We supply builders of solar storage and electric vehicle packs, who wire cells in series and clamp them in rows.
We need a sealed, rechargeable lithium iron phosphate (LFP) prismatic cell with M6 screw terminals.

1. Volume: 1,000,000 cells a year. Buyers compare price per kilowatt-hour, so this is a cheap product for its class.
2. Rating: 3.2 V nominal and 280 Ah. The packs' management systems are already set for this.
3. Fit: existing bays for the prismatic 280 format. The nominal body is 173.7 x 71.7 x 204.5 mm high. The bays accept up to 1 mm more each way, insulation included.
4. Mass: no more than 6 kg.
5. Poles: flat round faces 16 mm across, 123 mm apart and 207 mm above the base, within 1 mm in height. Some customers take the cell without screw terminals and weld busbars to these faces.
6. Screw terminals: M6 for lugs with 6.4 mm holes, 123 mm apart, with at least 8 mm of thread above the seat. Nuts are tightened to 6 N m.
7. Current: 504 A continuous discharge, with no more than 70 W lost in the cell.
8. Handling and clamping: each bare pole takes 1,000 N of push or pull. End plates press the broad faces with 3,000 N.
9. Abuse: gas must escape upward at 0.4 to 0.8 MPa through an opening of at least 300 mm², without throwing parts. It need not reclose.
10. Neighbours: cells stand broad face to broad face, every second one reversed. Faces that touch a neighbour or the bay must be insulated, and nothing live may pass a broad face.
11. Life: sealed for life and never serviced. Every cell is leak-tested.
12. Our works: a cell factory with presses, moulding machines and welders. We have no electrode coating line, so coated strip is bought in. There is no labour for placing small pieces by hand.

# The design

**What the bay leaves for energy**

The bay fixes the outside, so the first question is whether 280 Ah fits. I set the body at 174.2 x 71.9 x 204.5 mm, wrap included. With 0.8 mm can walls, the inside is 171.7 x 70.0 mm. The seals, pole flanges, current collectors and foil take 12.7 mm between the cores and the lid.

The other cases are 504 A, 1,000 N on a pole, 6 N m on a nut, 3,000 N of clamping and gas at up to 0.8 MPa.

**Two wound cores**

Stacked sheets would fill the corners best. But a sheet of about 167 x 182 mm has 0.061 m² on its two faces, so the cell would need about 180 cathode sheets and as many anodes. At a million cells that is too much placing. Winding handles four strips per core.

One thick core loses too much at its round ends. With a radius of 32.3 mm it wastes 0.858 x 32.3² = 895 mm² of section. Two cores of 16.1 mm radius waste 447 mm². From a gross section of about 10,930 mm², that difference would cut 288 Ah to about 276 Ah, so I use two.

Each core has 46 turns of cathode, 0.18 mm thick and 182 mm high, at a mean of 325 mm a turn. Two cores with two faces give 2 x 2 x 46 x 0.325 x 0.182 = 10.9 m². At an expected 2.64 mAh/cm² that is 288 Ah.

The anode is 184 mm high and the separators 186 mm, so each overhangs the last by 1 mm at top and bottom. The anode makes one turn more, so all the cathode faces anode. This keeps lithium from plating at an edge.

With tape and film the dry cores measure 64.9 mm, 93% of the can's depth. The graphite, 188 layers of 0.127 mm, grows about 10% on charge, or 2.4 mm. That leaves 2.7 mm for wetting and age.

**A can with one long seam**

A can folded from sheet would need a vertical seam and a base seam, about 690 mm more weld to keep tight. I deep draw it from aluminium 3003-H14, which leaves only the lid seam. Drawing asks for round corners and straight walls. The last stages iron the walls to 0.8 mm, while the base keeps the blank's 1.0 mm.

The lid is stamped from the same alloy, 3.0 mm thick. I estimate that it starts to yield at 1,100 to 1,300 N on a pole. Bending strength goes with thickness squared, so 2.5 mm would bring that to 760 to 900 N, below the requirement. Its coined spigot enters the mouth by 1.5 mm with 0.05 mm of play, holds the walls out and backs the laser seam.

**Getting current through the lid**

Each pole is 16 mm across, with a 28 mm flange below the lid. The positive is cold-headed aluminium. The negative must meet copper inside and an aluminium terminal outside, so an aluminium top is friction welded to a headed copper base and turned. That joint lies inside the collar, above the seal, and stays dry.

A fluororubber ring, compression moulded 2.0 mm thick, is held at 1.6 mm: 20% squeeze. A collar of PPS-GF40 is moulded round the pole and through the lid. Its lower rim stops the pole upward and keeps the squeeze. Its key in the pole's groove stops it downward.

At 6 N m, four keys at about 9.75 mm radius carry 154 N each on 4.5 mm², or 34 MPa. A knurl below the groove passes the torque from pole to collar.

Inside, foil tabs are ultrasonically welded to blanked connectors, 2 mm aluminium and 1.5 mm copper. About 60% of the current crosses the 62 mm width before the pole. At 504 A that is 2.4 A/mm² in the aluminium and 3.3 in the copper.

**Screw terminals that leave the welding face alone**

A thread cut in the pole would take the middle out of the face for customers who weld. It would also be weak. A 6 N m nut pulls about 6 / (0.2 x 0.006) = 5,000 N, and the negative pole has only 4.15 mm of aluminium above its copper. That gives 5,000 / (π x 6 x 4.15) = 64 MPa of shear, close to the strength of soft aluminium.

So a stamped tab of aluminium 6101-T6, 46 x 19 x 3 mm, is laser welded to each pole as the last step. It carries a bought self-clinching M6 stud 24.5 mm from the pole axis. The tab ends 1.45 mm inside the broad face, 2.9 mm from a reversed neighbour's tab. Cells for welding customers leave out this step.

A pull on the stud sets the tab's thickness. 90 N acts 18.5 mm from the weld's edge. A 2 mm tab has a section modulus of 12.7 mm³ there, which gives 131 MPa, about two thirds of its yield before the weld softens it. At 3 mm it is 131 x (2/3)² = 58 MPa.

**A way out for gas**

The burst disc is soft aluminium, laser welded into a seat in the lid's underside, so pressure pushes it onto a ledge. A V groove leaves 0.1 mm of metal round a flap of 26.8 x 14.8 mm, about 350 mm². A 6 mm gap in the groove is the hinge.

The injection-moulded PP lower insulator holds the cores down with two feet and a central basket. Eight slots through the basket lead gas from the headspace to the disc.

**Films, plug and spacer**

Die-cut PP film and a 1 mm PP spacer keep the cores off the can and its foot radius. The 3.6 mm fill hole takes a moulded 4.4 mm EPDM plug, then a stamped and welded cap.

Outside, one unslit sheet of PET is folded round the can and 5 mm over the lid's rim. A polycarbonate patch covers the top, and a clear film covers the vent. All are die cut from the roll.

**Order of assembly**

1. Weld the disc to the lid, fit seals and poles, mould the collars and lay on the lower insulator.
2. Wind and press the cores. Lay them flat, head to head, and weld their tabs to the connectors while both sides can be reached.
3. Weld the connectors to the poles, tape the welds, swing the cores shut and tape them together.
4. Add core wrap and spacer, slide on the can, weld the lid and leak-test.
5. Bake, fill and give the first charge. Then plug, let helium into the well above the plug, weld the cap and leak-test it.
6. Apply the outer films. Clinch studs into tabs and weld the tabs on.

**Check against the brief**

1. Volume and price: the processes suit a million a year; not costed. The can's blank may scrap about 30% of its strip, which works against a low price.
2. 280 Ah: to be tested; 288 Ah expected.
3. Fit: met. The body is 0.5 mm over nominal in width and 0.2 in depth, where the bays accept 1 mm. The vent film and label reach 204.6 mm.
4. Mass: 5.45 kg expected, against a limit of 6 kg. Most of it is coats and electrolyte, so their supplied weights must be added up before release.
5. Poles: met, 16 mm across, 123 mm apart and 207.2 mm high, within 1 mm of 207.
6. Screw terminals: spacing met at 123 mm and thread met at 9 mm, including a 0.6 mm point, so 8.4 mm is full thread and 8 is needed. The stud's clinch at 6 N m is to be tested.
7. Current: to be tested. At an expected 0.25 milliohm, 504² x 0.00025 = 64 W. The limit of 70 W allows 0.276 milliohm, measured with direct current at the studs. Above that, the coated strip must change, as thicker connectors would save only a few percent.
8. Pole load and clamping: both to be tested. The margin on the lid is small; if it yields below 1,000 N, it must be made thicker. Until the cores swell, the can's edges carry much of the clamping.
9. Vent: the flap is 350 mm². Pressure, hinge, whether the can holds until then and whether the clear film stays on are to be tested; I expect about 0.57 MPa, and 0.42 to 0.76 over the groove's ±0.01 mm and the metal's spread.
10. Insulation: met on all touching faces, and the tabs stay inside. A 0.5 mm ring of lid shows round each collar, 3.15 mm below the tab.
11. Sealing: partly met. Every cell is leak-tested before filling, but the cap is welded afterwards and needs a test of its own. So each cap is checked with helium shut in between it and the plug, which costs one more station. That check must be proved before release. Life is to be tested.
12. Works: met for coating, as the strip comes coated. Winding avoids placing sheets, but seals, plugs, tapes and films need automatic feeders, which are not costed.

Two weak spots remain. The terminal tab is softened beside its weld, and a cracked tab can arc at 504 A. The tab must be supported while the nut is tightened, and busbars must not hang on it. Its 3 mm also ask for a deep weld. Before cells with screw terminals are released, this is to be tested by checking that its heat leaves the pole's seal tight, then pulling samples until they fail.

The can's base starts to yield at about 0.06 MPa (0.5 x 0.06 x 70² / 1² = 147 MPa), so it bulges long before the vent opens. The narrow walls span the same 70 mm with only 0.8 mm of metal and start at about 0.04 MPa; the broad walls, when not clamped, start sooner still. Whether the can, the lid and their seam hold until the vent opens is to be tested. A thicker base means a thicker blank and more ironing of the walls. Before release, sample cans with the vent blanked off must hold more than 0.8 MPa, clamped and loose; a part that tears sooner must be thickened, at the cost of room for the cores.

The model that follows has no part thickened for this.

design.py (build123d, millimetres) builds the pieces and their assembly, and ends with product, the parts list, where each made piece names the folder of its shop programs. Its other words: joins: how the copies of a body hold; order: each copy with the way it comes from, and how far; stands: false if it is held, hung or bolted down; mounted: what a wall, door or bench holds; part_of: the larger machine; in_place: wound, tied or threaded where it sits; yearly: how many are made in a year; spec: the ratings, loads, sizes and flows of such a product; turn: leaves its place by turning; tools: tool points with their payload; fills: oil, gas, sand, potting or vacuum in a vessel, not drawn.

FILE: design.py
"""Prismatic LFP cell, 3.2 V, 280 Ah, with offset M6 studs. The positive pole is at -x."""
from build123d import *


# Outside: mates with a prismatic bay 280
WIDTH, DEPTH, HEIGHT = 174.2, 71.9, 204.5
POLE_X, POLE_TOP = 61.5, 207.2
CORNER_R = 3
AMPS = 504  # continuous discharge
UP, DOWN = (0, 0, 1), (0, 0, -1)

# Films
WRAP_T, WRAP_LAP, LAP_Z = 0.15, 9, 20
WRAP_FLAP = (DEPTH + WRAP_LAP) / 2
WRAP_HEM = 5  # folded over the lid all round, under the patch
PATCH_T, PATCH_INSET, PATCH_PLAY = 0.3, 0.4, 0.5
BREATHER_W, BREATHER_L = 0.8, 2.5
LABEL_W, LABEL_L, LABEL_R, LABEL_T, LABEL_X = 16.5, 24, 1.5, 0.1, 26.5
VENT_FILM_T, VENT_FILM_LAP = 0.1, 2

# Can and lid
WALL, BASE_T, CAN_FOOT_R = 0.8, 1, 2  # the walls are ironed, the base keeps the blank's thickness
LID_T, LID_INSET = 3, 0.1  # stays elastic under 1000 N on a pole
SPIGOT_H, SPIGOT_PLAY, SPIGOT_LEAD = 1.5, 0.05, 0.4  # plugs the mouth, holds the walls out and backs the seam
CAN_W, CAN_D = WIDTH - 6 * WRAP_T, DEPTH - 2 * WRAP_T  # three plies of wrap on each narrow face
LID_TOP = HEIGHT - PATCH_T - WRAP_T
LID_Z = LID_TOP - LID_T
CAN_H = LID_Z + SPIGOT_H - WRAP_T
POLES = [(-POLE_X, 0), (POLE_X, 0)]
POLE_HOLE, KEY_D = 18, 3  # notches round the hole key each collar to the lid
KEY_RING = (POLE_HOLE / 2, 4, 45)
SEAT_PLAY = 0.05  # burst disc and fill cap lie flush in coined seats, for butt seams
FILL_X, FILL_D, WELL_D, WELL_H = -28, 3.6, 8, 1.5  # fill hole in a sunk well
CAP_D, CAP_T = 13, 0.6
PLUG_D, PLUG_L, PLUG_HEAD_D, PLUG_HEAD_T, PLUG_LEAD = 4.4, 4, 6, 0.8, 0.7  # squeezed 18%

# Vent
VENT_W, VENT_L = 21, 33
DISC_T, DISC_LAP = 0.5, 2.5
PANEL_INSET, PANEL_H, PANEL_SLOPE = 1, 0.5, 70
RIB_W, RIB_L, RIB_H = 4, 25, 0.4
SCORE_INSET, SCORE_ROOT, SCORE_FLANK, CROSS_Y, CROSS_L, CROSS_H = 3.1, 0.08, 30, 5, 4.4, 0.2
SCORE_H, HINGE_L = 0.4, 6  # the soft 0.1 +-0.01 under the V tears at 0.4 to 0.8 MPa, the hinge keeps the flap

# Poles
POLE_D = 16  # the format's welding face
FLANGE_D, FLANGE_T = 28, 2
GROOVE_D, GROOVE_Z, GROOVE_H = 14, LID_T, 2  # locks the pole in its collar
COPPER_Z = 2  # the negative pole's friction weld lies dry, inside the collar
POLE_H = POLE_TOP - LID_Z
SEAL_BORE, SEAL_FREE, SEAL_T = 23, 2, 1.6  # squeezed 20%
COLLAR_W, COLLAR_L, COLLAR_T, COLLAR_R = 20.5, 27, 1.4, 2.5
BOSS_W, BOSS_L, BOSS_H = 19, 21, 2.8
DRAFT, BLEND_R = 1, 0.3

# Terminals
TAB_W, TAB_T, TAB_R, TAB_BACK = 19, 3, 2.5, 11.5  # thick enough for a pull on the stud
TAB_L = 46  # ends 1.45 inside the broad face, clear of an end plate and of the next cell's tabs
RING_OUT, RING_IN, RING_H = 12, 7, 0.2  # the track that the laser weld leaves, coined with the polarity mark
MARK_Y, MARK_L, MARK_W, PLUS_BARS, MINUS_BARS = -31.5, 4.5, 0.8, 2, 1
STUD_Y, STUD_D, STUD_L, STUD_POINT = -24.5, 6, 12, 0.6  # flush-head self-clinching stud M6, for a lug M6

# Cores: four strips wound together; anode and separators make one turn more, so that all the cathode faces anode
TURNS, EYE_R, CORE_RUN = 46, 0.2, 137  # dry, the cores fill 93% of the can's depth and have 5 to swell
CATHODE_T, CATHODE_FOIL, CATHODE_H = 0.18, 0.015, 182  # LFP on both sides of aluminium foil
ANODE_T, ANODE_FOIL, ANODE_H = 0.135, 0.008, 184  # graphite on both sides of copper foil
SEPARATOR_T, SEPARATOR_H = 0.014, 186  # ceramic-coated porous polyethylene
FOLD_X, FOLD_W, FOLD_T = 48, 18, 0.1
RINGS = 9  # each ring that is drawn holds about five turns of its strip
CATHODE_RING = CATHODE_T * TURNS / RINGS
ANODE_RING, SEPARATOR_RING = (strip * (TURNS + 1) / (RINGS + 1) for strip in (ANODE_T, SEPARATOR_T))
RING_PITCH = CATHODE_RING + ANODE_RING + 2 * SEPARATOR_RING
ANODE_R = EYE_R + SEPARATOR_RING
SEPARATOR_R = ANODE_R + ANODE_RING
CATHODE_R = SEPARATOR_R + SEPARATOR_RING
CORE_R = CATHODE_R + RINGS * RING_PITCH
TAPE_T, TAPE_W, TAPE_Z = 0.05, 22, 50
SPACER_W, SPACER_D, SPACER_T = 168, 66, 1
DRAIN_D, DRAIN_GRID = 4, (24, 35, 6, 2)  # holes in the core wrap, over the spacer's channels
BAG_T, BAG_W, BAG_D, BAG_H = 0.1, 170.4, 68.6, 197.5  # cut for the swollen cores
BAG_FLAPS = [(1, 3.24), (-1, 3.12)]  # side and corner radius: the back flap laps the front one
BAG_Z = WRAP_T + BASE_T + SPACER_T
CORE_Z = BAG_Z + BAG_T + FOLD_T + SEPARATOR_H / 2

# Connectors and foil tabs
LINK_IN, LINK_OUT, LINK_D, LINK_R = 17, 77, 62, 3
FORK_X, FORK_W = 35, 14  # leaves the way from the fill hole free
PLUS_LINK_T, MINUS_LINK_T = 2, 1.5  # 2.4 and 3.3 A/mm2 toward the pole at full current
LINK_TOP = LID_Z - SEAL_T - FLANGE_T
FOIL_X, FOIL_W, FOIL_LAP, FOIL_RISE = 42.5, 50, 18, 1.2
FOIL_Z = CORE_Z + SEPARATOR_H / 2 + FOIL_RISE
# thickness and height of a bundle: a tab rises from both straight sides of every turn
PLUS_FOIL = (2 * TURNS * CATHODE_FOIL, LINK_TOP - PLUS_LINK_T - FOIL_Z)
MINUS_FOIL = (2 * (TURNS + 1) * ANODE_FOIL, LINK_TOP - MINUS_LINK_T - FOIL_Z)

# Lower insulator
TRAY_T, SKIRT_H, FLANGE_PLAY, REST_Y = 0.9, 5, 0.3, 26
FOOT_W, BASKET_W, TROUGH_L, TROUGH_R, TROUGH_DRAFT, FOOT_X = 5, 29, 64, 2, 3, 80.5
TROUGH_H = LID_Z - CORE_Z - SEPARATOR_H / 2
WELL_ROOM, GAS_W, GAS_H, GAS_GRID = 13, 4.5, 7.5, (0, 7.5, 1, 8)


def can_outline(inset):
    with BuildSketch() as outline:
        RectangleRounded(CAN_W - 2 * inset, CAN_D - 2 * inset, CORNER_R - inset)
    return outline.sketch


def can_form(inset, low, high):
    """The solid that the can's outside (inset 0), its inside or its wrap encloses."""
    with BuildPart() as form:
        with BuildSketch(Plane.XY.offset(low)):
            add(can_outline(inset))
        extrude(amount=high - low)
        fillet(form.edges().group_by(Axis.Z)[0], CAN_FOOT_R - inset)
    return form.part


def make_can():
    with BuildPart() as can:
        add(can_form(0, 0, CAN_H))
        add(can_form(WALL, BASE_T, CAN_H), mode=Mode.SUBTRACT)
    return can.part


def vent_oval(grow=0):
    with BuildSketch() as oval:
        SlotOverall(VENT_L + 2 * grow, VENT_W + 2 * grow, rotation=90)
    return oval.sketch


def pole_hole():
    with BuildSketch() as hole:
        Circle(POLE_HOLE / 2)
        with PolarLocations(*KEY_RING):
            Circle(KEY_D / 2)
    return hole.sketch


def lid_plate():
    """The lid as coined, before it is pierced."""
    with BuildPart() as plate:
        extrude(can_outline(WALL + SPIGOT_PLAY), amount=SPIGOT_H)
        chamfer(plate.edges().group_by(Axis.Z)[0], SPIGOT_LEAD)
        with BuildSketch(Plane.XY.offset(SPIGOT_H)):
            add(can_outline(LID_INSET))
        extrude(amount=LID_T - SPIGOT_H)
        extrude(vent_oval(DISC_LAP + SEAT_PLAY), amount=DISC_T, mode=Mode.SUBTRACT)
        for z, mode in ((0, Mode.ADD), (LID_T, Mode.SUBTRACT)):
            with Locations((FILL_X, 0, z - WELL_H / 2)):
                Cone(WELL_D / 2, WELL_D / 2 + WELL_H, WELL_H, mode=mode)
        with Locations((FILL_X, 0, LID_T)):
            Hole(CAP_D / 2 + SEAT_PLAY, CAP_T)
    return plate.part


def make_lid():
    with BuildPart() as lid:
        add(lid_plate())
        with BuildSketch():
            add(vent_oval())
            with Locations(POLES):
                add(pole_hole())
        extrude(amount=LID_T, mode=Mode.SUBTRACT)
        with Locations((FILL_X, 0)):
            Hole(FILL_D / 2)
    return lid.part


def disc_face(z):
    """A block whose top is the burst disc's stepped and ribbed face, with the rim at z."""
    with BuildPart() as block:
        with BuildSketch(Plane.XY.offset(z)):
            add(vent_oval(DISC_LAP))
        extrude(amount=-z - DISC_T)
        with BuildSketch(Plane.XY.offset(z)):
            add(vent_oval(-PANEL_INSET))
        extrude(amount=PANEL_H, taper=PANEL_SLOPE)
        with BuildSketch(Plane.XY.offset(z + PANEL_H)):
            SlotOverall(RIB_L, RIB_W, rotation=90)
        extrude(amount=RIB_H, taper=PANEL_SLOPE)
    return block.part


def disc_scores():
    """V grooves: a deep one round the flap, but for its hinge, and four shallow ones beside the rib."""
    face = DISC_T + PANEL_H
    with BuildPart() as scores:
        for side, mode in ((1, Mode.ADD), (-1, Mode.SUBTRACT)):
            with BuildSketch(Plane.XY.offset(face - SCORE_H)):
                add(vent_oval(side * SCORE_ROOT / 2 - SCORE_INSET))
            extrude(amount=SCORE_H, taper=-side * SCORE_FLANK, mode=mode)
        with Locations((SCORE_INSET - VENT_W / 2, 0, face)):
            Box(SCORE_INSET, HINGE_L, 2 * DISC_T, mode=Mode.SUBTRACT)
        with BuildSketch(Plane.XY.offset(face - CROSS_H)):
            with GridLocations((VENT_W + RIB_W) / 2 - SCORE_INSET, 2 * CROSS_Y, 2, 2):
                Rectangle(CROSS_L, SCORE_ROOT)
        extrude(amount=CROSS_H, taper=-SCORE_FLANK)
    return scores.part


def make_burst_disc():
    with BuildPart() as disc:
        add(disc_face(DISC_T))
        add(disc_face(0), mode=Mode.SUBTRACT)
        add(disc_scores(), mode=Mode.SUBTRACT)
    return disc.part


def make_fill_plug():
    with BuildPart() as plug:
        with BuildSketch():
            Circle(PLUG_HEAD_D / 2)
        extrude(amount=PLUG_HEAD_T)
        with BuildSketch():
            Circle(PLUG_D / 2)
        extrude(amount=-PLUG_L)
        chamfer(plug.edges().sort_by(Axis.Z)[0], PLUG_LEAD)
    return plug.part


def make_fill_cap():
    with BuildPart() as cap:
        with BuildSketch():
            Circle(CAP_D / 2)
        extrude(amount=CAP_T)
    return cap.part


def make_positive_pole():
    # z = 0 is the lid's underside; the knurl below the groove, which takes the nut's torque, is drawn plain
    with BuildPart() as pole:
        with BuildSketch(Plane.XY.offset(-SEAL_T)):
            Circle(FLANGE_D / 2)
        extrude(amount=-FLANGE_T)
        with BuildSketch(Plane.XY.offset(-SEAL_T)):
            Circle(POLE_D / 2)
        extrude(amount=SEAL_T + POLE_H)
        with BuildSketch(Plane.XY.offset(GROOVE_Z)):
            Circle(POLE_D / 2)
            Circle(GROOVE_D / 2, mode=Mode.SUBTRACT)
        extrude(amount=GROOVE_H, mode=Mode.SUBTRACT)
    return pole.part


def make_negative_pole_top():
    with BuildPart() as top:
        add(make_positive_pole())
        split(bisect_by=Plane.XY.offset(COPPER_Z), keep=Keep.TOP)
    return top.part


def make_negative_pole_base():
    with BuildPart() as base:
        add(make_positive_pole())
        split(bisect_by=Plane.XY.offset(COPPER_Z), keep=Keep.BOTTOM)
    return base.part


def make_pole_seal():
    # drawn free: it reaches into the pole's flange by the squeeze, and bulges inward before the collar is moulded
    with BuildPart() as seal:
        with BuildSketch():
            Circle(FLANGE_D / 2)
        extrude(amount=-SEAL_FREE)
        Hole(SEAL_BORE / 2)
    return seal.part


def make_pole_collar():
    # z = 0 is the lid's top; the collar grips the lid from both sides, and its lower rim keeps the seal's squeeze
    with BuildPart() as collar:
        with BuildSketch():
            RectangleRounded(COLLAR_W, COLLAR_L, COLLAR_R)
        extrude(amount=COLLAR_T, taper=DRAFT)
        with BuildSketch():
            RectangleRounded(BOSS_W, BOSS_L, COLLAR_R)
        extrude(amount=BOSS_H, taper=DRAFT)
        fillet(collar.edges().filter_by(Plane.XY).filter_by_position(Axis.Z, BLEND_R, HEIGHT), BLEND_R)
        extrude(pole_hole(), amount=-LID_T)
        with BuildSketch(Plane.XY.offset(-LID_T)):
            Circle(SEAL_BORE / 2)
        extrude(amount=-SEAL_T)
        Hole(GROOVE_D / 2)
        add(Pos(0, 0, -LID_T) * make_positive_pole(), mode=Mode.SUBTRACT)
    return collar.part


def troughs(inset):
    """The lower insulator's two feet and its basket under the vent, which hold the cores down."""
    with BuildPart() as form:
        with BuildSketch():
            RectangleRounded(BASKET_W - 2 * inset, TROUGH_L - 2 * inset, TROUGH_R - inset)
            with GridLocations(2 * FOOT_X, 0, 2, 1):
                RectangleRounded(FOOT_W - 2 * inset, TROUGH_L - 2 * inset, TROUGH_R - inset)
        extrude(amount=TROUGH_H - inset, dir=DOWN, taper=TROUGH_DRAFT)
        fillet(form.edges().group_by(Axis.Z)[0], BLEND_R + TRAY_T - inset)
    return form.part


def make_lower_insulator():
    with BuildPart() as tray:
        with BuildSketch():
            RectangleRounded(BAG_W, BAG_D, CORNER_R)
        extrude(amount=SKIRT_H, dir=DOWN, taper=DRAFT / 2)
        with BuildSketch(Plane.XY.offset(-SKIRT_H)):
            RectangleRounded(BAG_W - 2 * TRAY_T, BAG_D - 2 * TRAY_T, CORNER_R - TRAY_T)
        extrude(amount=SKIRT_H - TRAY_T, taper=DRAFT, mode=Mode.SUBTRACT)
        fillet(tray.edges().filter_by(Plane.XY).group_by(Axis.Z)[1], BLEND_R)
        add(troughs(0))
        add(troughs(TRAY_T), mode=Mode.SUBTRACT)
        # four ribs stand on the connectors' wings, away from the pole welds, and hold the tray against the lid
        with BuildSketch(), GridLocations(2 * FOIL_X, 2 * REST_Y, 2, 2):
            Rectangle(FOIL_W, TRAY_T)
        extrude(amount=SEAL_T + FLANGE_T, dir=DOWN, taper=DRAFT)
        with Locations(POLES):
            Hole(FLANGE_D / 2 + FLANGE_PLAY)
        with Locations((FILL_X, 0)):
            Hole(WELL_ROOM / 2)
        # slots through the basket's floor and both walls lead gas from the whole headspace to the vent
        with BuildSketch(Plane.XY.offset(-TROUGH_H)), GridLocations(*GAS_GRID):
            Rectangle(BASKET_W + TRAY_T, GAS_W)
        extrude(amount=GAS_H, taper=DRAFT, mode=Mode.SUBTRACT)
    return tray.part


def flat_turn(radius, thickness, low, high):
    with BuildPart() as turn:
        with BuildSketch(Plane.XY.offset(low)):
            SlotCenterToCenter(CORE_RUN, 2 * (radius + thickness))
            SlotCenterToCenter(CORE_RUN, 2 * radius, mode=Mode.SUBTRACT)
        extrude(amount=high - low)
    return turn.solid()


def wound_strip(radius, thickness, rings, low, high):
    # the spiral is drawn as closed rings
    return Compound([flat_turn(radius + ring * RING_PITCH, thickness, low, high) for ring in range(rings)])


def electrode(radius, thickness, height, rings, tab_x):
    # the strip's top edge is notched to leave the tabs; their bare roots are drawn as thick as the coat
    top = FOIL_Z - CORE_Z
    with BuildPart() as notches:
        with BuildSketch(Plane.XY.offset(height / 2)):
            Rectangle(WIDTH, DEPTH)
            with Locations((tab_x, 0)):
                Rectangle(FOIL_W, DEPTH, mode=Mode.SUBTRACT)
        extrude(amount=top)
    with BuildPart() as gather:  # above the separators the tabs bend over onto each other
        with BuildSketch(Plane.XY.offset(top)), Locations((tab_x, 0)):
            Rectangle(FOIL_W, 2 * CORE_R)
        extrude(amount=-FOIL_RISE / 2)
    return gather.part.fuse(wound_strip(radius, thickness, rings, -height / 2, top).cut(notches.part))


def separator(radius, fold_x):
    with BuildPart() as strip:
        add(wound_strip(radius, SEPARATOR_RING, RINGS + 1, -SEPARATOR_H / 2, SEPARATOR_H / 2))
        with BuildSketch(Plane.XY.offset(-SEPARATOR_H / 2)), Locations((fold_x, 0)):
            Rectangle(FOLD_W, 2 * CORE_R)
        extrude(amount=-FOLD_T)  # the lower edge is pressed over where the core stands on it
    return strip.part


def make_inner_separator():
    return separator(EYE_R, -FOLD_X)


def make_anode():
    return electrode(ANODE_R, ANODE_RING, ANODE_H, RINGS + 1, FOIL_X)


def make_outer_separator():
    return separator(SEPARATOR_R, FOLD_X)


def make_cathode():
    return electrode(CATHODE_R, CATHODE_RING, CATHODE_H, RINGS, -FOIL_X)


def make_core_tape():
    # one band round both cores
    with BuildPart() as tape:
        with BuildSketch():
            RectangleRounded(CORE_RUN + 2 * (CORE_R + TAPE_T), 4 * CORE_R + 2 * TAPE_T, CORE_R + TAPE_T)
            RectangleRounded(CORE_RUN + 2 * CORE_R, 4 * CORE_R, CORE_R, mode=Mode.SUBTRACT)
        extrude(amount=TAPE_W / 2, both=True)
    return tape.part


def channel(width, height, thickness, radius):
    """A U of sheet, open upward, with its underside on y = 0; the sizes are inside."""
    with BuildSketch() as section:
        with Locations((0, height + thickness)):
            RectangleRounded(width + 2 * thickness, 2 * (height + thickness), radius + thickness)
            RectangleRounded(width, 2 * height, radius, mode=Mode.SUBTRACT)
        split(bisect_by=Plane.XZ.offset(-height - thickness))
    return section.sketch


def foil_tabs(thickness, height):
    # the free ends of one electrode's limp foil tabs, folded to a C as the cores swing shut, as one strip
    with BuildPart() as tabs:
        with BuildSketch(Plane.YZ), Locations((CORE_R, height / 2)):
            add(channel(height - 2 * thickness, FOIL_LAP - thickness, thickness, thickness), rotation=90)
        extrude(amount=FOIL_W / 2, both=True)
    return tabs.part


def make_positive_foil_tabs():
    return foil_tabs(*PLUS_FOIL)


def make_negative_foil_tabs():
    return foil_tabs(*MINUS_FOIL)


def link_outline():
    """A fork about its pole: a pad under the pole and a wing over each core."""
    half = [(LINK_OUT, LINK_D / 2), (LINK_IN, LINK_D / 2), (LINK_IN, FORK_W / 2), (FORK_X, FORK_W / 2)]
    return [(x - POLE_X, y) for x, y in half] + [(x - POLE_X, -y) for x, y in reversed(half)]


def connector(thickness):
    with BuildPart() as link:
        with BuildSketch() as fork:
            Polygon(*link_outline(), align=None)
            fillet(fork.vertices(), LINK_R)
        extrude(amount=thickness)
    return link.part


def make_positive_connector():
    return connector(PLUS_LINK_T)


def make_negative_connector():
    return connector(MINUS_LINK_T)


def make_weld_tape():
    # keeps spatter from the pole weld out of the cores
    with BuildPart() as tape:
        with BuildSketch():
            RectangleRounded(TAPE_W, TAPE_W, LINK_R)
        extrude(amount=TAPE_T)
    return tape.part


def make_bottom_spacer():
    # lifts the cores clear of the radius at the can's foot; channels from its edges lead electrolyte under them
    with BuildPart() as spacer:
        with BuildSketch():
            RectangleRounded(SPACER_W, SPACER_D, CORNER_R)
            with GridLocations(DRAIN_GRID[0], SPACER_D, *DRAIN_GRID[2:]):
                SlotCenterToCenter(SPACER_D - DRAIN_GRID[1], DRAIN_D, rotation=90, mode=Mode.SUBTRACT)
        extrude(amount=SPACER_T)
    return spacer.part


def make_core_wrap():
    # film under the base and up both broad faces; three flaps lap on each narrow face
    with BuildPart() as wrap:
        with BuildSketch(Plane.YZ):
            add(channel(BAG_D, BAG_H, BAG_T, BAG_T))
        extrude(amount=BAG_W / 2 - CORNER_R, both=True)
        with BuildSketch(Plane.XZ):
            add(channel(BAG_W, WRAP_LAP, BAG_T, BAG_T))
        extrude(amount=BAG_D / 2 - CORNER_R, both=True)
        for side, radius in BAG_FLAPS:
            flaps = channel(BAG_W + 2 * (radius - CORNER_R), (BAG_D + WRAP_LAP) / 2, BAG_T, radius)
            with BuildSketch(Plane.XY.offset(2 * BAG_T)), Locations((0, side * (BAG_D / 2 + BAG_T))):
                add(flaps, rotation=90 + 90 * side)
            extrude(amount=BAG_H - BAG_T)
        with GridLocations(*DRAIN_GRID):
            Hole(DRAIN_D / 2)
    return wrap.part


def make_outer_wrap():
    # one uncut sheet, folded shut at foot, corners and hem; plies that are stuck together are drawn as one
    flat_y = CAN_D / 2 - CORNER_R
    with BuildPart() as wrap:
        add(can_form(-WRAP_T, 0, LID_TOP + WRAP_T))
        with BuildSketch(Plane.YZ):  # the gussets, folded in on the slant over the bottom flap
            Polygon((WRAP_LAP / 2, LAP_Z), (flat_y, CORNER_R), (flat_y, WRAP_FLAP), (WRAP_LAP / 2, WRAP_FLAP), align=None)
            mirror(about=Plane.YZ)
        extrude(amount=WIDTH / 2 - WRAP_T, both=True)
        with BuildSketch(Plane.YZ), Locations((0, LAP_Z)):  # the side flaps' lap
            Rectangle(WRAP_LAP, LID_TOP - LAP_Z, align=(Align.CENTER, Align.MIN))
        extrude(amount=WIDTH / 2, both=True)
        add(can_form(0, WRAP_T, LID_TOP), mode=Mode.SUBTRACT)
        with BuildSketch(Plane.XY.offset(LID_TOP)):
            Rectangle(CAN_W - 2 * WRAP_HEM, CAN_D - 2 * WRAP_HEM)
        extrude(amount=WRAP_T, mode=Mode.SUBTRACT)
    return wrap.part


def make_top_patch():
    with BuildPart() as patch:
        with BuildSketch():
            RectangleRounded(CAN_W - 2 * PATCH_INSET, CAN_D - 2 * PATCH_INSET, CORNER_R - PATCH_INSET)
            add(vent_oval(), mode=Mode.SUBTRACT)
            with Locations((VENT_W / 2, 0)):  # lets the room under the vent film breathe
                Rectangle(2 * BREATHER_L, BREATHER_W, mode=Mode.SUBTRACT)
            with Locations(POLES):
                RectangleRounded(COLLAR_W + 2 * PATCH_PLAY, COLLAR_L + 2 * PATCH_PLAY, COLLAR_R + PATCH_PLAY, mode=Mode.SUBTRACT)
        extrude(amount=PATCH_T)
    return patch.part


def make_vent_film():
    with BuildPart() as film:
        extrude(vent_oval(VENT_FILM_LAP), amount=VENT_FILM_T)
    return film.part


def make_label():
    with BuildPart() as label:
        with BuildSketch():
            RectangleRounded(LABEL_W, LABEL_L, LABEL_R)
        extrude(amount=LABEL_T)
    return label.part


def tab_marks(bars):
    """The weld's track, and the polarity mark: one bar for minus, two crossed for plus."""
    with BuildPart() as marks:
        with BuildSketch(Plane.XY.offset(TAB_T)):
            Circle(RING_OUT / 2)
            Circle(RING_IN / 2, mode=Mode.SUBTRACT)
            with Locations((0, MARK_Y)):
                for bar in range(bars):
                    Rectangle(MARK_L, MARK_W, rotation=90 * bar)
        extrude(amount=-RING_H)
    return marks.part


def terminal_tab(bars):
    # one plate: bare over the pole for the weld, nickel plated round the stud for the busbar
    with BuildPart() as tab:
        with BuildSketch(), Locations((0, TAB_BACK - TAB_L / 2)):
            RectangleRounded(TAB_W, TAB_L, TAB_R)
        extrude(amount=TAB_T)
        with Locations((0, STUD_Y)):
            Hole(STUD_D / 2)
        add(tab_marks(bars), mode=Mode.SUBTRACT)
    return tab.part


def make_positive_terminal_tab():
    return terminal_tab(PLUS_BARS)


def make_negative_terminal_tab():
    return terminal_tab(MINUS_BARS)


def make_stud():
    # its ribbed head and clinch groove are sunk in the tab and not drawn
    with BuildPart() as stud:
        with BuildSketch():
            Circle(STUD_D / 2)
        extrude(amount=STUD_L)
        chamfer(stud.edges().sort_by(Axis.Z)[-1], STUD_POINT)
    return stud.part


if __name__ == "__main__":
    cores = [Pos(0, y, CORE_Z) for y in (CORE_R, -CORE_R)]
    bundles = [Pos(0, CORE_R, FOIL_Z), Pos(0, -CORE_R, FOIL_Z) * Rot(Z=180)]
    assembly = Compound(children=[
        Pos(0, 0, WRAP_T) * make_can(),  # Can-1
        Pos(0, 0, LID_Z) * make_lid(),  # Lid-1
        Pos(0, 0, LID_Z) * make_burst_disc(),  # Burst disc-1
        Pos(0, 0, LID_Z) * make_lower_insulator(),  # Lower insulator-1
        Pos(-POLE_X, 0, LID_Z) * make_positive_pole(),  # Positive pole-1
        Pos(POLE_X, 0, LID_Z) * make_negative_pole_base(),  # Negative pole base-1
        Pos(POLE_X, 0, LID_Z) * make_negative_pole_top(),  # Negative pole top-1
        *[Pos(x, y, LID_Z) * make_pole_seal() for x, y in POLES],  # Pole seal
        *[Pos(x, y, LID_TOP) * make_pole_collar() for x, y in POLES],  # Pole collar
        *[core * make_cathode() for core in cores],  # Cathode
        *[core * make_inner_separator() for core in cores],  # Inner separator
        *[core * make_anode() for core in cores],  # Anode
        *[core * make_outer_separator() for core in cores],  # Outer separator
        *[Pos(-FOIL_X, 0) * at * make_positive_foil_tabs() for at in bundles],  # Positive foil tabs
        *[Pos(FOIL_X, 0) * at * make_negative_foil_tabs() for at in bundles],  # Negative foil tabs
        *[Pos(0, 0, CORE_Z + z) * make_core_tape() for z in (-TAPE_Z, TAPE_Z)],  # Core tape
        Pos(-POLE_X, 0, LINK_TOP - PLUS_LINK_T) * Rot(Z=180) * make_positive_connector(),  # Positive connector-1
        Pos(POLE_X, 0, LINK_TOP - MINUS_LINK_T) * make_negative_connector(),  # Negative connector-1
        Pos(-POLE_X, 0, LINK_TOP - PLUS_LINK_T - TAPE_T) * make_weld_tape(),  # Weld tape-1
        Pos(POLE_X, 0, LINK_TOP - MINUS_LINK_T - TAPE_T) * make_weld_tape(),  # Weld tape-2
        Pos(0, 0, BAG_Z) * make_core_wrap(),  # Core wrap-1
        Pos(0, 0, BAG_Z - SPACER_T) * make_bottom_spacer(),  # Bottom spacer-1
        Pos(FILL_X, 0, LID_TOP - WELL_H) * make_fill_plug(),  # Fill plug-1
        Pos(FILL_X, 0, LID_TOP - CAP_T) * make_fill_cap(),  # Fill cap-1
        Location() * make_outer_wrap(),  # Outer wrap-1
        Pos(0, 0, HEIGHT - PATCH_T) * make_top_patch(),  # Top patch-1
        Pos(0, 0, HEIGHT) * make_vent_film(),  # Vent film-1
        Pos(LABEL_X, 0, HEIGHT) * make_label(),  # Label-1
        Pos(-POLE_X, 0, POLE_TOP) * make_positive_terminal_tab(),  # Positive terminal tab-1
        Pos(POLE_X, 0, POLE_TOP) * make_negative_terminal_tab(),  # Negative terminal tab-1
        *[Pos(x, STUD_Y, POLE_TOP) * make_stud() for x, _ in POLES],  # Stud
    ])


def made(name, material, finish, **more):
    return name, {"folder": name.lower().replace(" ", "_"), "material": material, "finish": finish, **more}


def put(way, travel, *copies):
    return {"put": list(copies), "from": way, "travel": travel}


BOTH = (1, 2)
SIGNS = ("Positive", "Negative")

product = {
    "name": "Prismatic LFP cell 3.2 V 280 Ah",
    "yearly": 1000000,
    "pieces": dict([
        made("Can", "aluminium 3003-H14", "aluminium"),
        made("Lid", "aluminium 3003-H14", "aluminium"),
        made("Burst disc", "aluminium 1050-H14", "aluminium"),
        made("Lower insulator", "PP", "white plastic"),
        made("Positive pole", "aluminium 1050-H14", "aluminium"),
        made("Negative pole base", "copper ETP", "copper"),
        made("Negative pole top", "aluminium 1050-H14", "aluminium"),
        made("Pole seal", "rubber FKM", "black rubber"),
        made("Pole collar", "PPS-GF40", "#9a9ea6 plastic"),
        made("Cathode", "aluminium winding", "graphite"),
        made("Inner separator", "insulation winding", "white plastic"),
        made("Anode", "copper winding", "graphite"),
        made("Outer separator", "insulation winding", "white plastic"),
        made("Positive foil tabs", "aluminium 1050-H14", "aluminium"),
        made("Negative foil tabs", "copper ETP", "copper"),
        made("Core tape", "insulation winding", "green plastic"),
        made("Positive connector", "aluminium 1050-H14", "aluminium"),
        made("Negative connector", "copper ETP", "copper"),
        made("Weld tape", "polyimide film", "#c8781e plastic"),
        made("Core wrap", "PP", "white plastic"),
        made("Bottom spacer", "PP", "white plastic"),
        made("Fill plug", "rubber EPDM", "black rubber"),
        made("Fill cap", "aluminium 3003-H14", "aluminium"),
        made("Outer wrap", "polyester film", "#1d2f73 plastic", set=True),
        made("Top patch", "PC", "#2f2f31 plastic"),
        made("Vent film", "polyester film", "clear"),
        made("Label", "polyester film", "white plastic"),
        *[made(f"{sign} terminal tab", "aluminium 6101-T6", "aluminium") for sign in SIGNS],  # busbar alloy
        ("Stud", {"bought": f"STUD M{STUD_D}x{STUD_L}"}),
    ]),
    "joins": [
        # laser welds
        ["Burst disc-1", "Lid-1", "weld"],
        ["Lid-1", "Can-1", "weld"],
        ["Fill cap-1", "Lid-1", "weld"],
        ["Positive connector-1", "Positive pole-1", "weld"],
        ["Negative connector-1", "Negative pole base-1", "weld"],
        ["Positive terminal tab-1", "Positive pole-1", "weld"],
        ["Negative terminal tab-1", "Negative pole top-1", "weld"],
        # friction weld
        ["Negative pole top-1", "Negative pole base-1", "weld"],
        # ultrasonic welds
        *[[f"Positive foil tabs-{n}", "Positive connector-1", "weld"] for n in BOTH],
        *[[f"Negative foil tabs-{n}", "Negative connector-1", "weld"] for n in BOTH],
        # the tabs are one metal with their foils
        *[[f"Positive foil tabs-{n}", f"Cathode-{n}", "weld"] for n in BOTH],
        *[[f"Negative foil tabs-{n}", f"Anode-{n}", "weld"] for n in BOTH],
        # heat seals
        ["Core wrap-1", "Lower insulator-1", "weld"],
        ["Bottom spacer-1", "Core wrap-1", "weld"],
        ["Pole collar-1", "Positive pole-1", "overmould"],
        ["Pole collar-2", "Negative pole top-1", "overmould"],
        ["Pole collar-2", "Negative pole base-1", "overmould"],
        *[[f"Pole collar-{n}", "Lid-1", "overmould"] for n in BOTH],
        ["Fill plug-1", "Lid-1", "press"],
        *[[f"Stud-{n}", f"{sign} terminal tab-1", "press"] for n, sign in zip(BOTH, SIGNS)],
        # hot pressing bonds a core's layers by the binder on the separators
        *[[f"{side} separator-{n}", f"Anode-{n}", "glue"] for side in ("Inner", "Outer") for n in BOTH],
        # self-adhesive films
        *[[f"Core tape-{k}", f"Outer separator-{n}", "glue"] for k in BOTH for n in BOTH],
        ["Weld tape-1", "Positive connector-1", "glue"],
        ["Weld tape-2", "Negative connector-1", "glue"],
        ["Outer wrap-1", "Can-1", "glue"],
        ["Top patch-1", "Outer wrap-1", "glue"],  # between the hems it sinks onto the lid and sticks there too
        ["Vent film-1", "Top patch-1", "glue"],
        ["Label-1", "Top patch-1", "glue"],
    ],
    "order": [
        # friction welded, then turned to size
        {"group": "negative pole", "steps": [{"put": ["Negative pole base-1"]}, put(UP, 10, "Negative pole top-1")]},
        # a core's four strips run onto the mandrel together
        *[{"group": f"core {n}", "steps": [
            {"put": [f"Inner separator-{n}"]},
            *[{"put": [f"{strip}-{n}"], "in_place": "wound"} for strip in ("Anode", "Outer separator", "Cathode")]]}
          for n in BOTH],
        # the cores lie flat, head to head, with their tabs still straight, so horn and anvil reach both faces of each lap
        *[{"group": f"{sign} link", "steps": [
            {"put": [f"{sign} connector-1"]},
            put(DOWN, 20, f"{sign} foil tabs-1", f"{sign} foil tabs-2")]} for sign in SIGNS],
        {"put": ["Lid-1"]},
        put(DOWN, 10, "Burst disc-1"),
        put(DOWN, 20, "Pole seal-1", "Pole seal-2"),
        put(DOWN, 25, "Positive pole-1"),
        put(DOWN, 25, "@negative pole"),
        put(UP, 15, "Pole collar-1", "Pole collar-2"),  # moulded in place
        put(DOWN, 20, "Lower insulator-1"),  # over the flanges, once the lid has left the hot mould
        # the laser welds through each connector between its laps, with the cores still lying open
        *[put(DOWN, 20, f"@{sign} link") for sign in SIGNS],
        put(DOWN, 20, "Weld tape-1", "Weld tape-2"),
        # each core, which has hung on its own foil tabs all along, then swings shut
        *[{**put([0, side, 0], 40, f"@core {n}"),
           "turn": {"at": [0, side * 2 * CORE_R, FOIL_Z], "axis": [side, 0, 0], "angle": 90}}
          for n, side in zip(BOTH, (1, -1))],
        {"put": ["Core tape-1", "Core tape-2"], "in_place": "wound"},
        put(DOWN, 210, "Core wrap-1"),  # folded round the cores, not slid on
        put(DOWN, 10, "Bottom spacer-1"),
        put(DOWN, 215, "Can-1"),
        put(UP, 15, "Fill plug-1"),  # after baking, filling and the first charge
        put(UP, 15, "Fill cap-1"),  # shuts in helium over the plug, for the cap's own leak test
        put(DOWN, 215, "Outer wrap-1"),
        put(UP, 15, "Top patch-1"),
        put(UP, 15, "Vent film-1", "Label-1"),
        *[{"group": f"terminal {n}", "steps": [{"put": [f"{sign} terminal tab-1"]}, put(DOWN, 20, f"Stud-{n}")]}
          for n, sign in zip(BOTH, SIGNS)],
        *[put(UP, 20, f"@terminal {n}") for n in BOTH],
    ],
    # the free electrolyte only; about 0.6 litres more stand in the pores of electrodes and separators
    "fills": [{"in": "Can-1", "of": "electrolyte", "litres": 0.1}],
    "part_of": "battery pack",  # which has the fuse and the voltage limits; the cell's own guard is its burst disc
    # clamped between the pack's end plates in use; alone it stands on its base and tips at 18 degrees
    "stands": False, "mounted": ["Can-1", "Outer wrap-1"],
    "spec": {
        "size": [WIDTH, DEPTH, POLE_TOP + STUD_L], "grams": 5450,
        "volts": 3.2, "amps": AMPS, "ka": 7, "watts_lost": 64,  # the fault current is an estimate
        "mates": [["Can-1", "prismatic 280"], ["Stud-1", "stud M6"], ["Stud-2", "stud M6"]],
        # each pole is rated for push and pull, and the end plates press both broad faces
        "loads": [{"on": "Positive pole-1", "newtons": 1000, "way": DOWN},
                  {"on": "Negative pole top-1", "newtons": 1000, "way": UP},
                  {"on": "Can-1", "newtons": 3000, "way": [0, 1, 0]}],
        "swap": {"pull": UP, "grip": "Outer wrap-1", "live": False, "tools": True},
    },
}
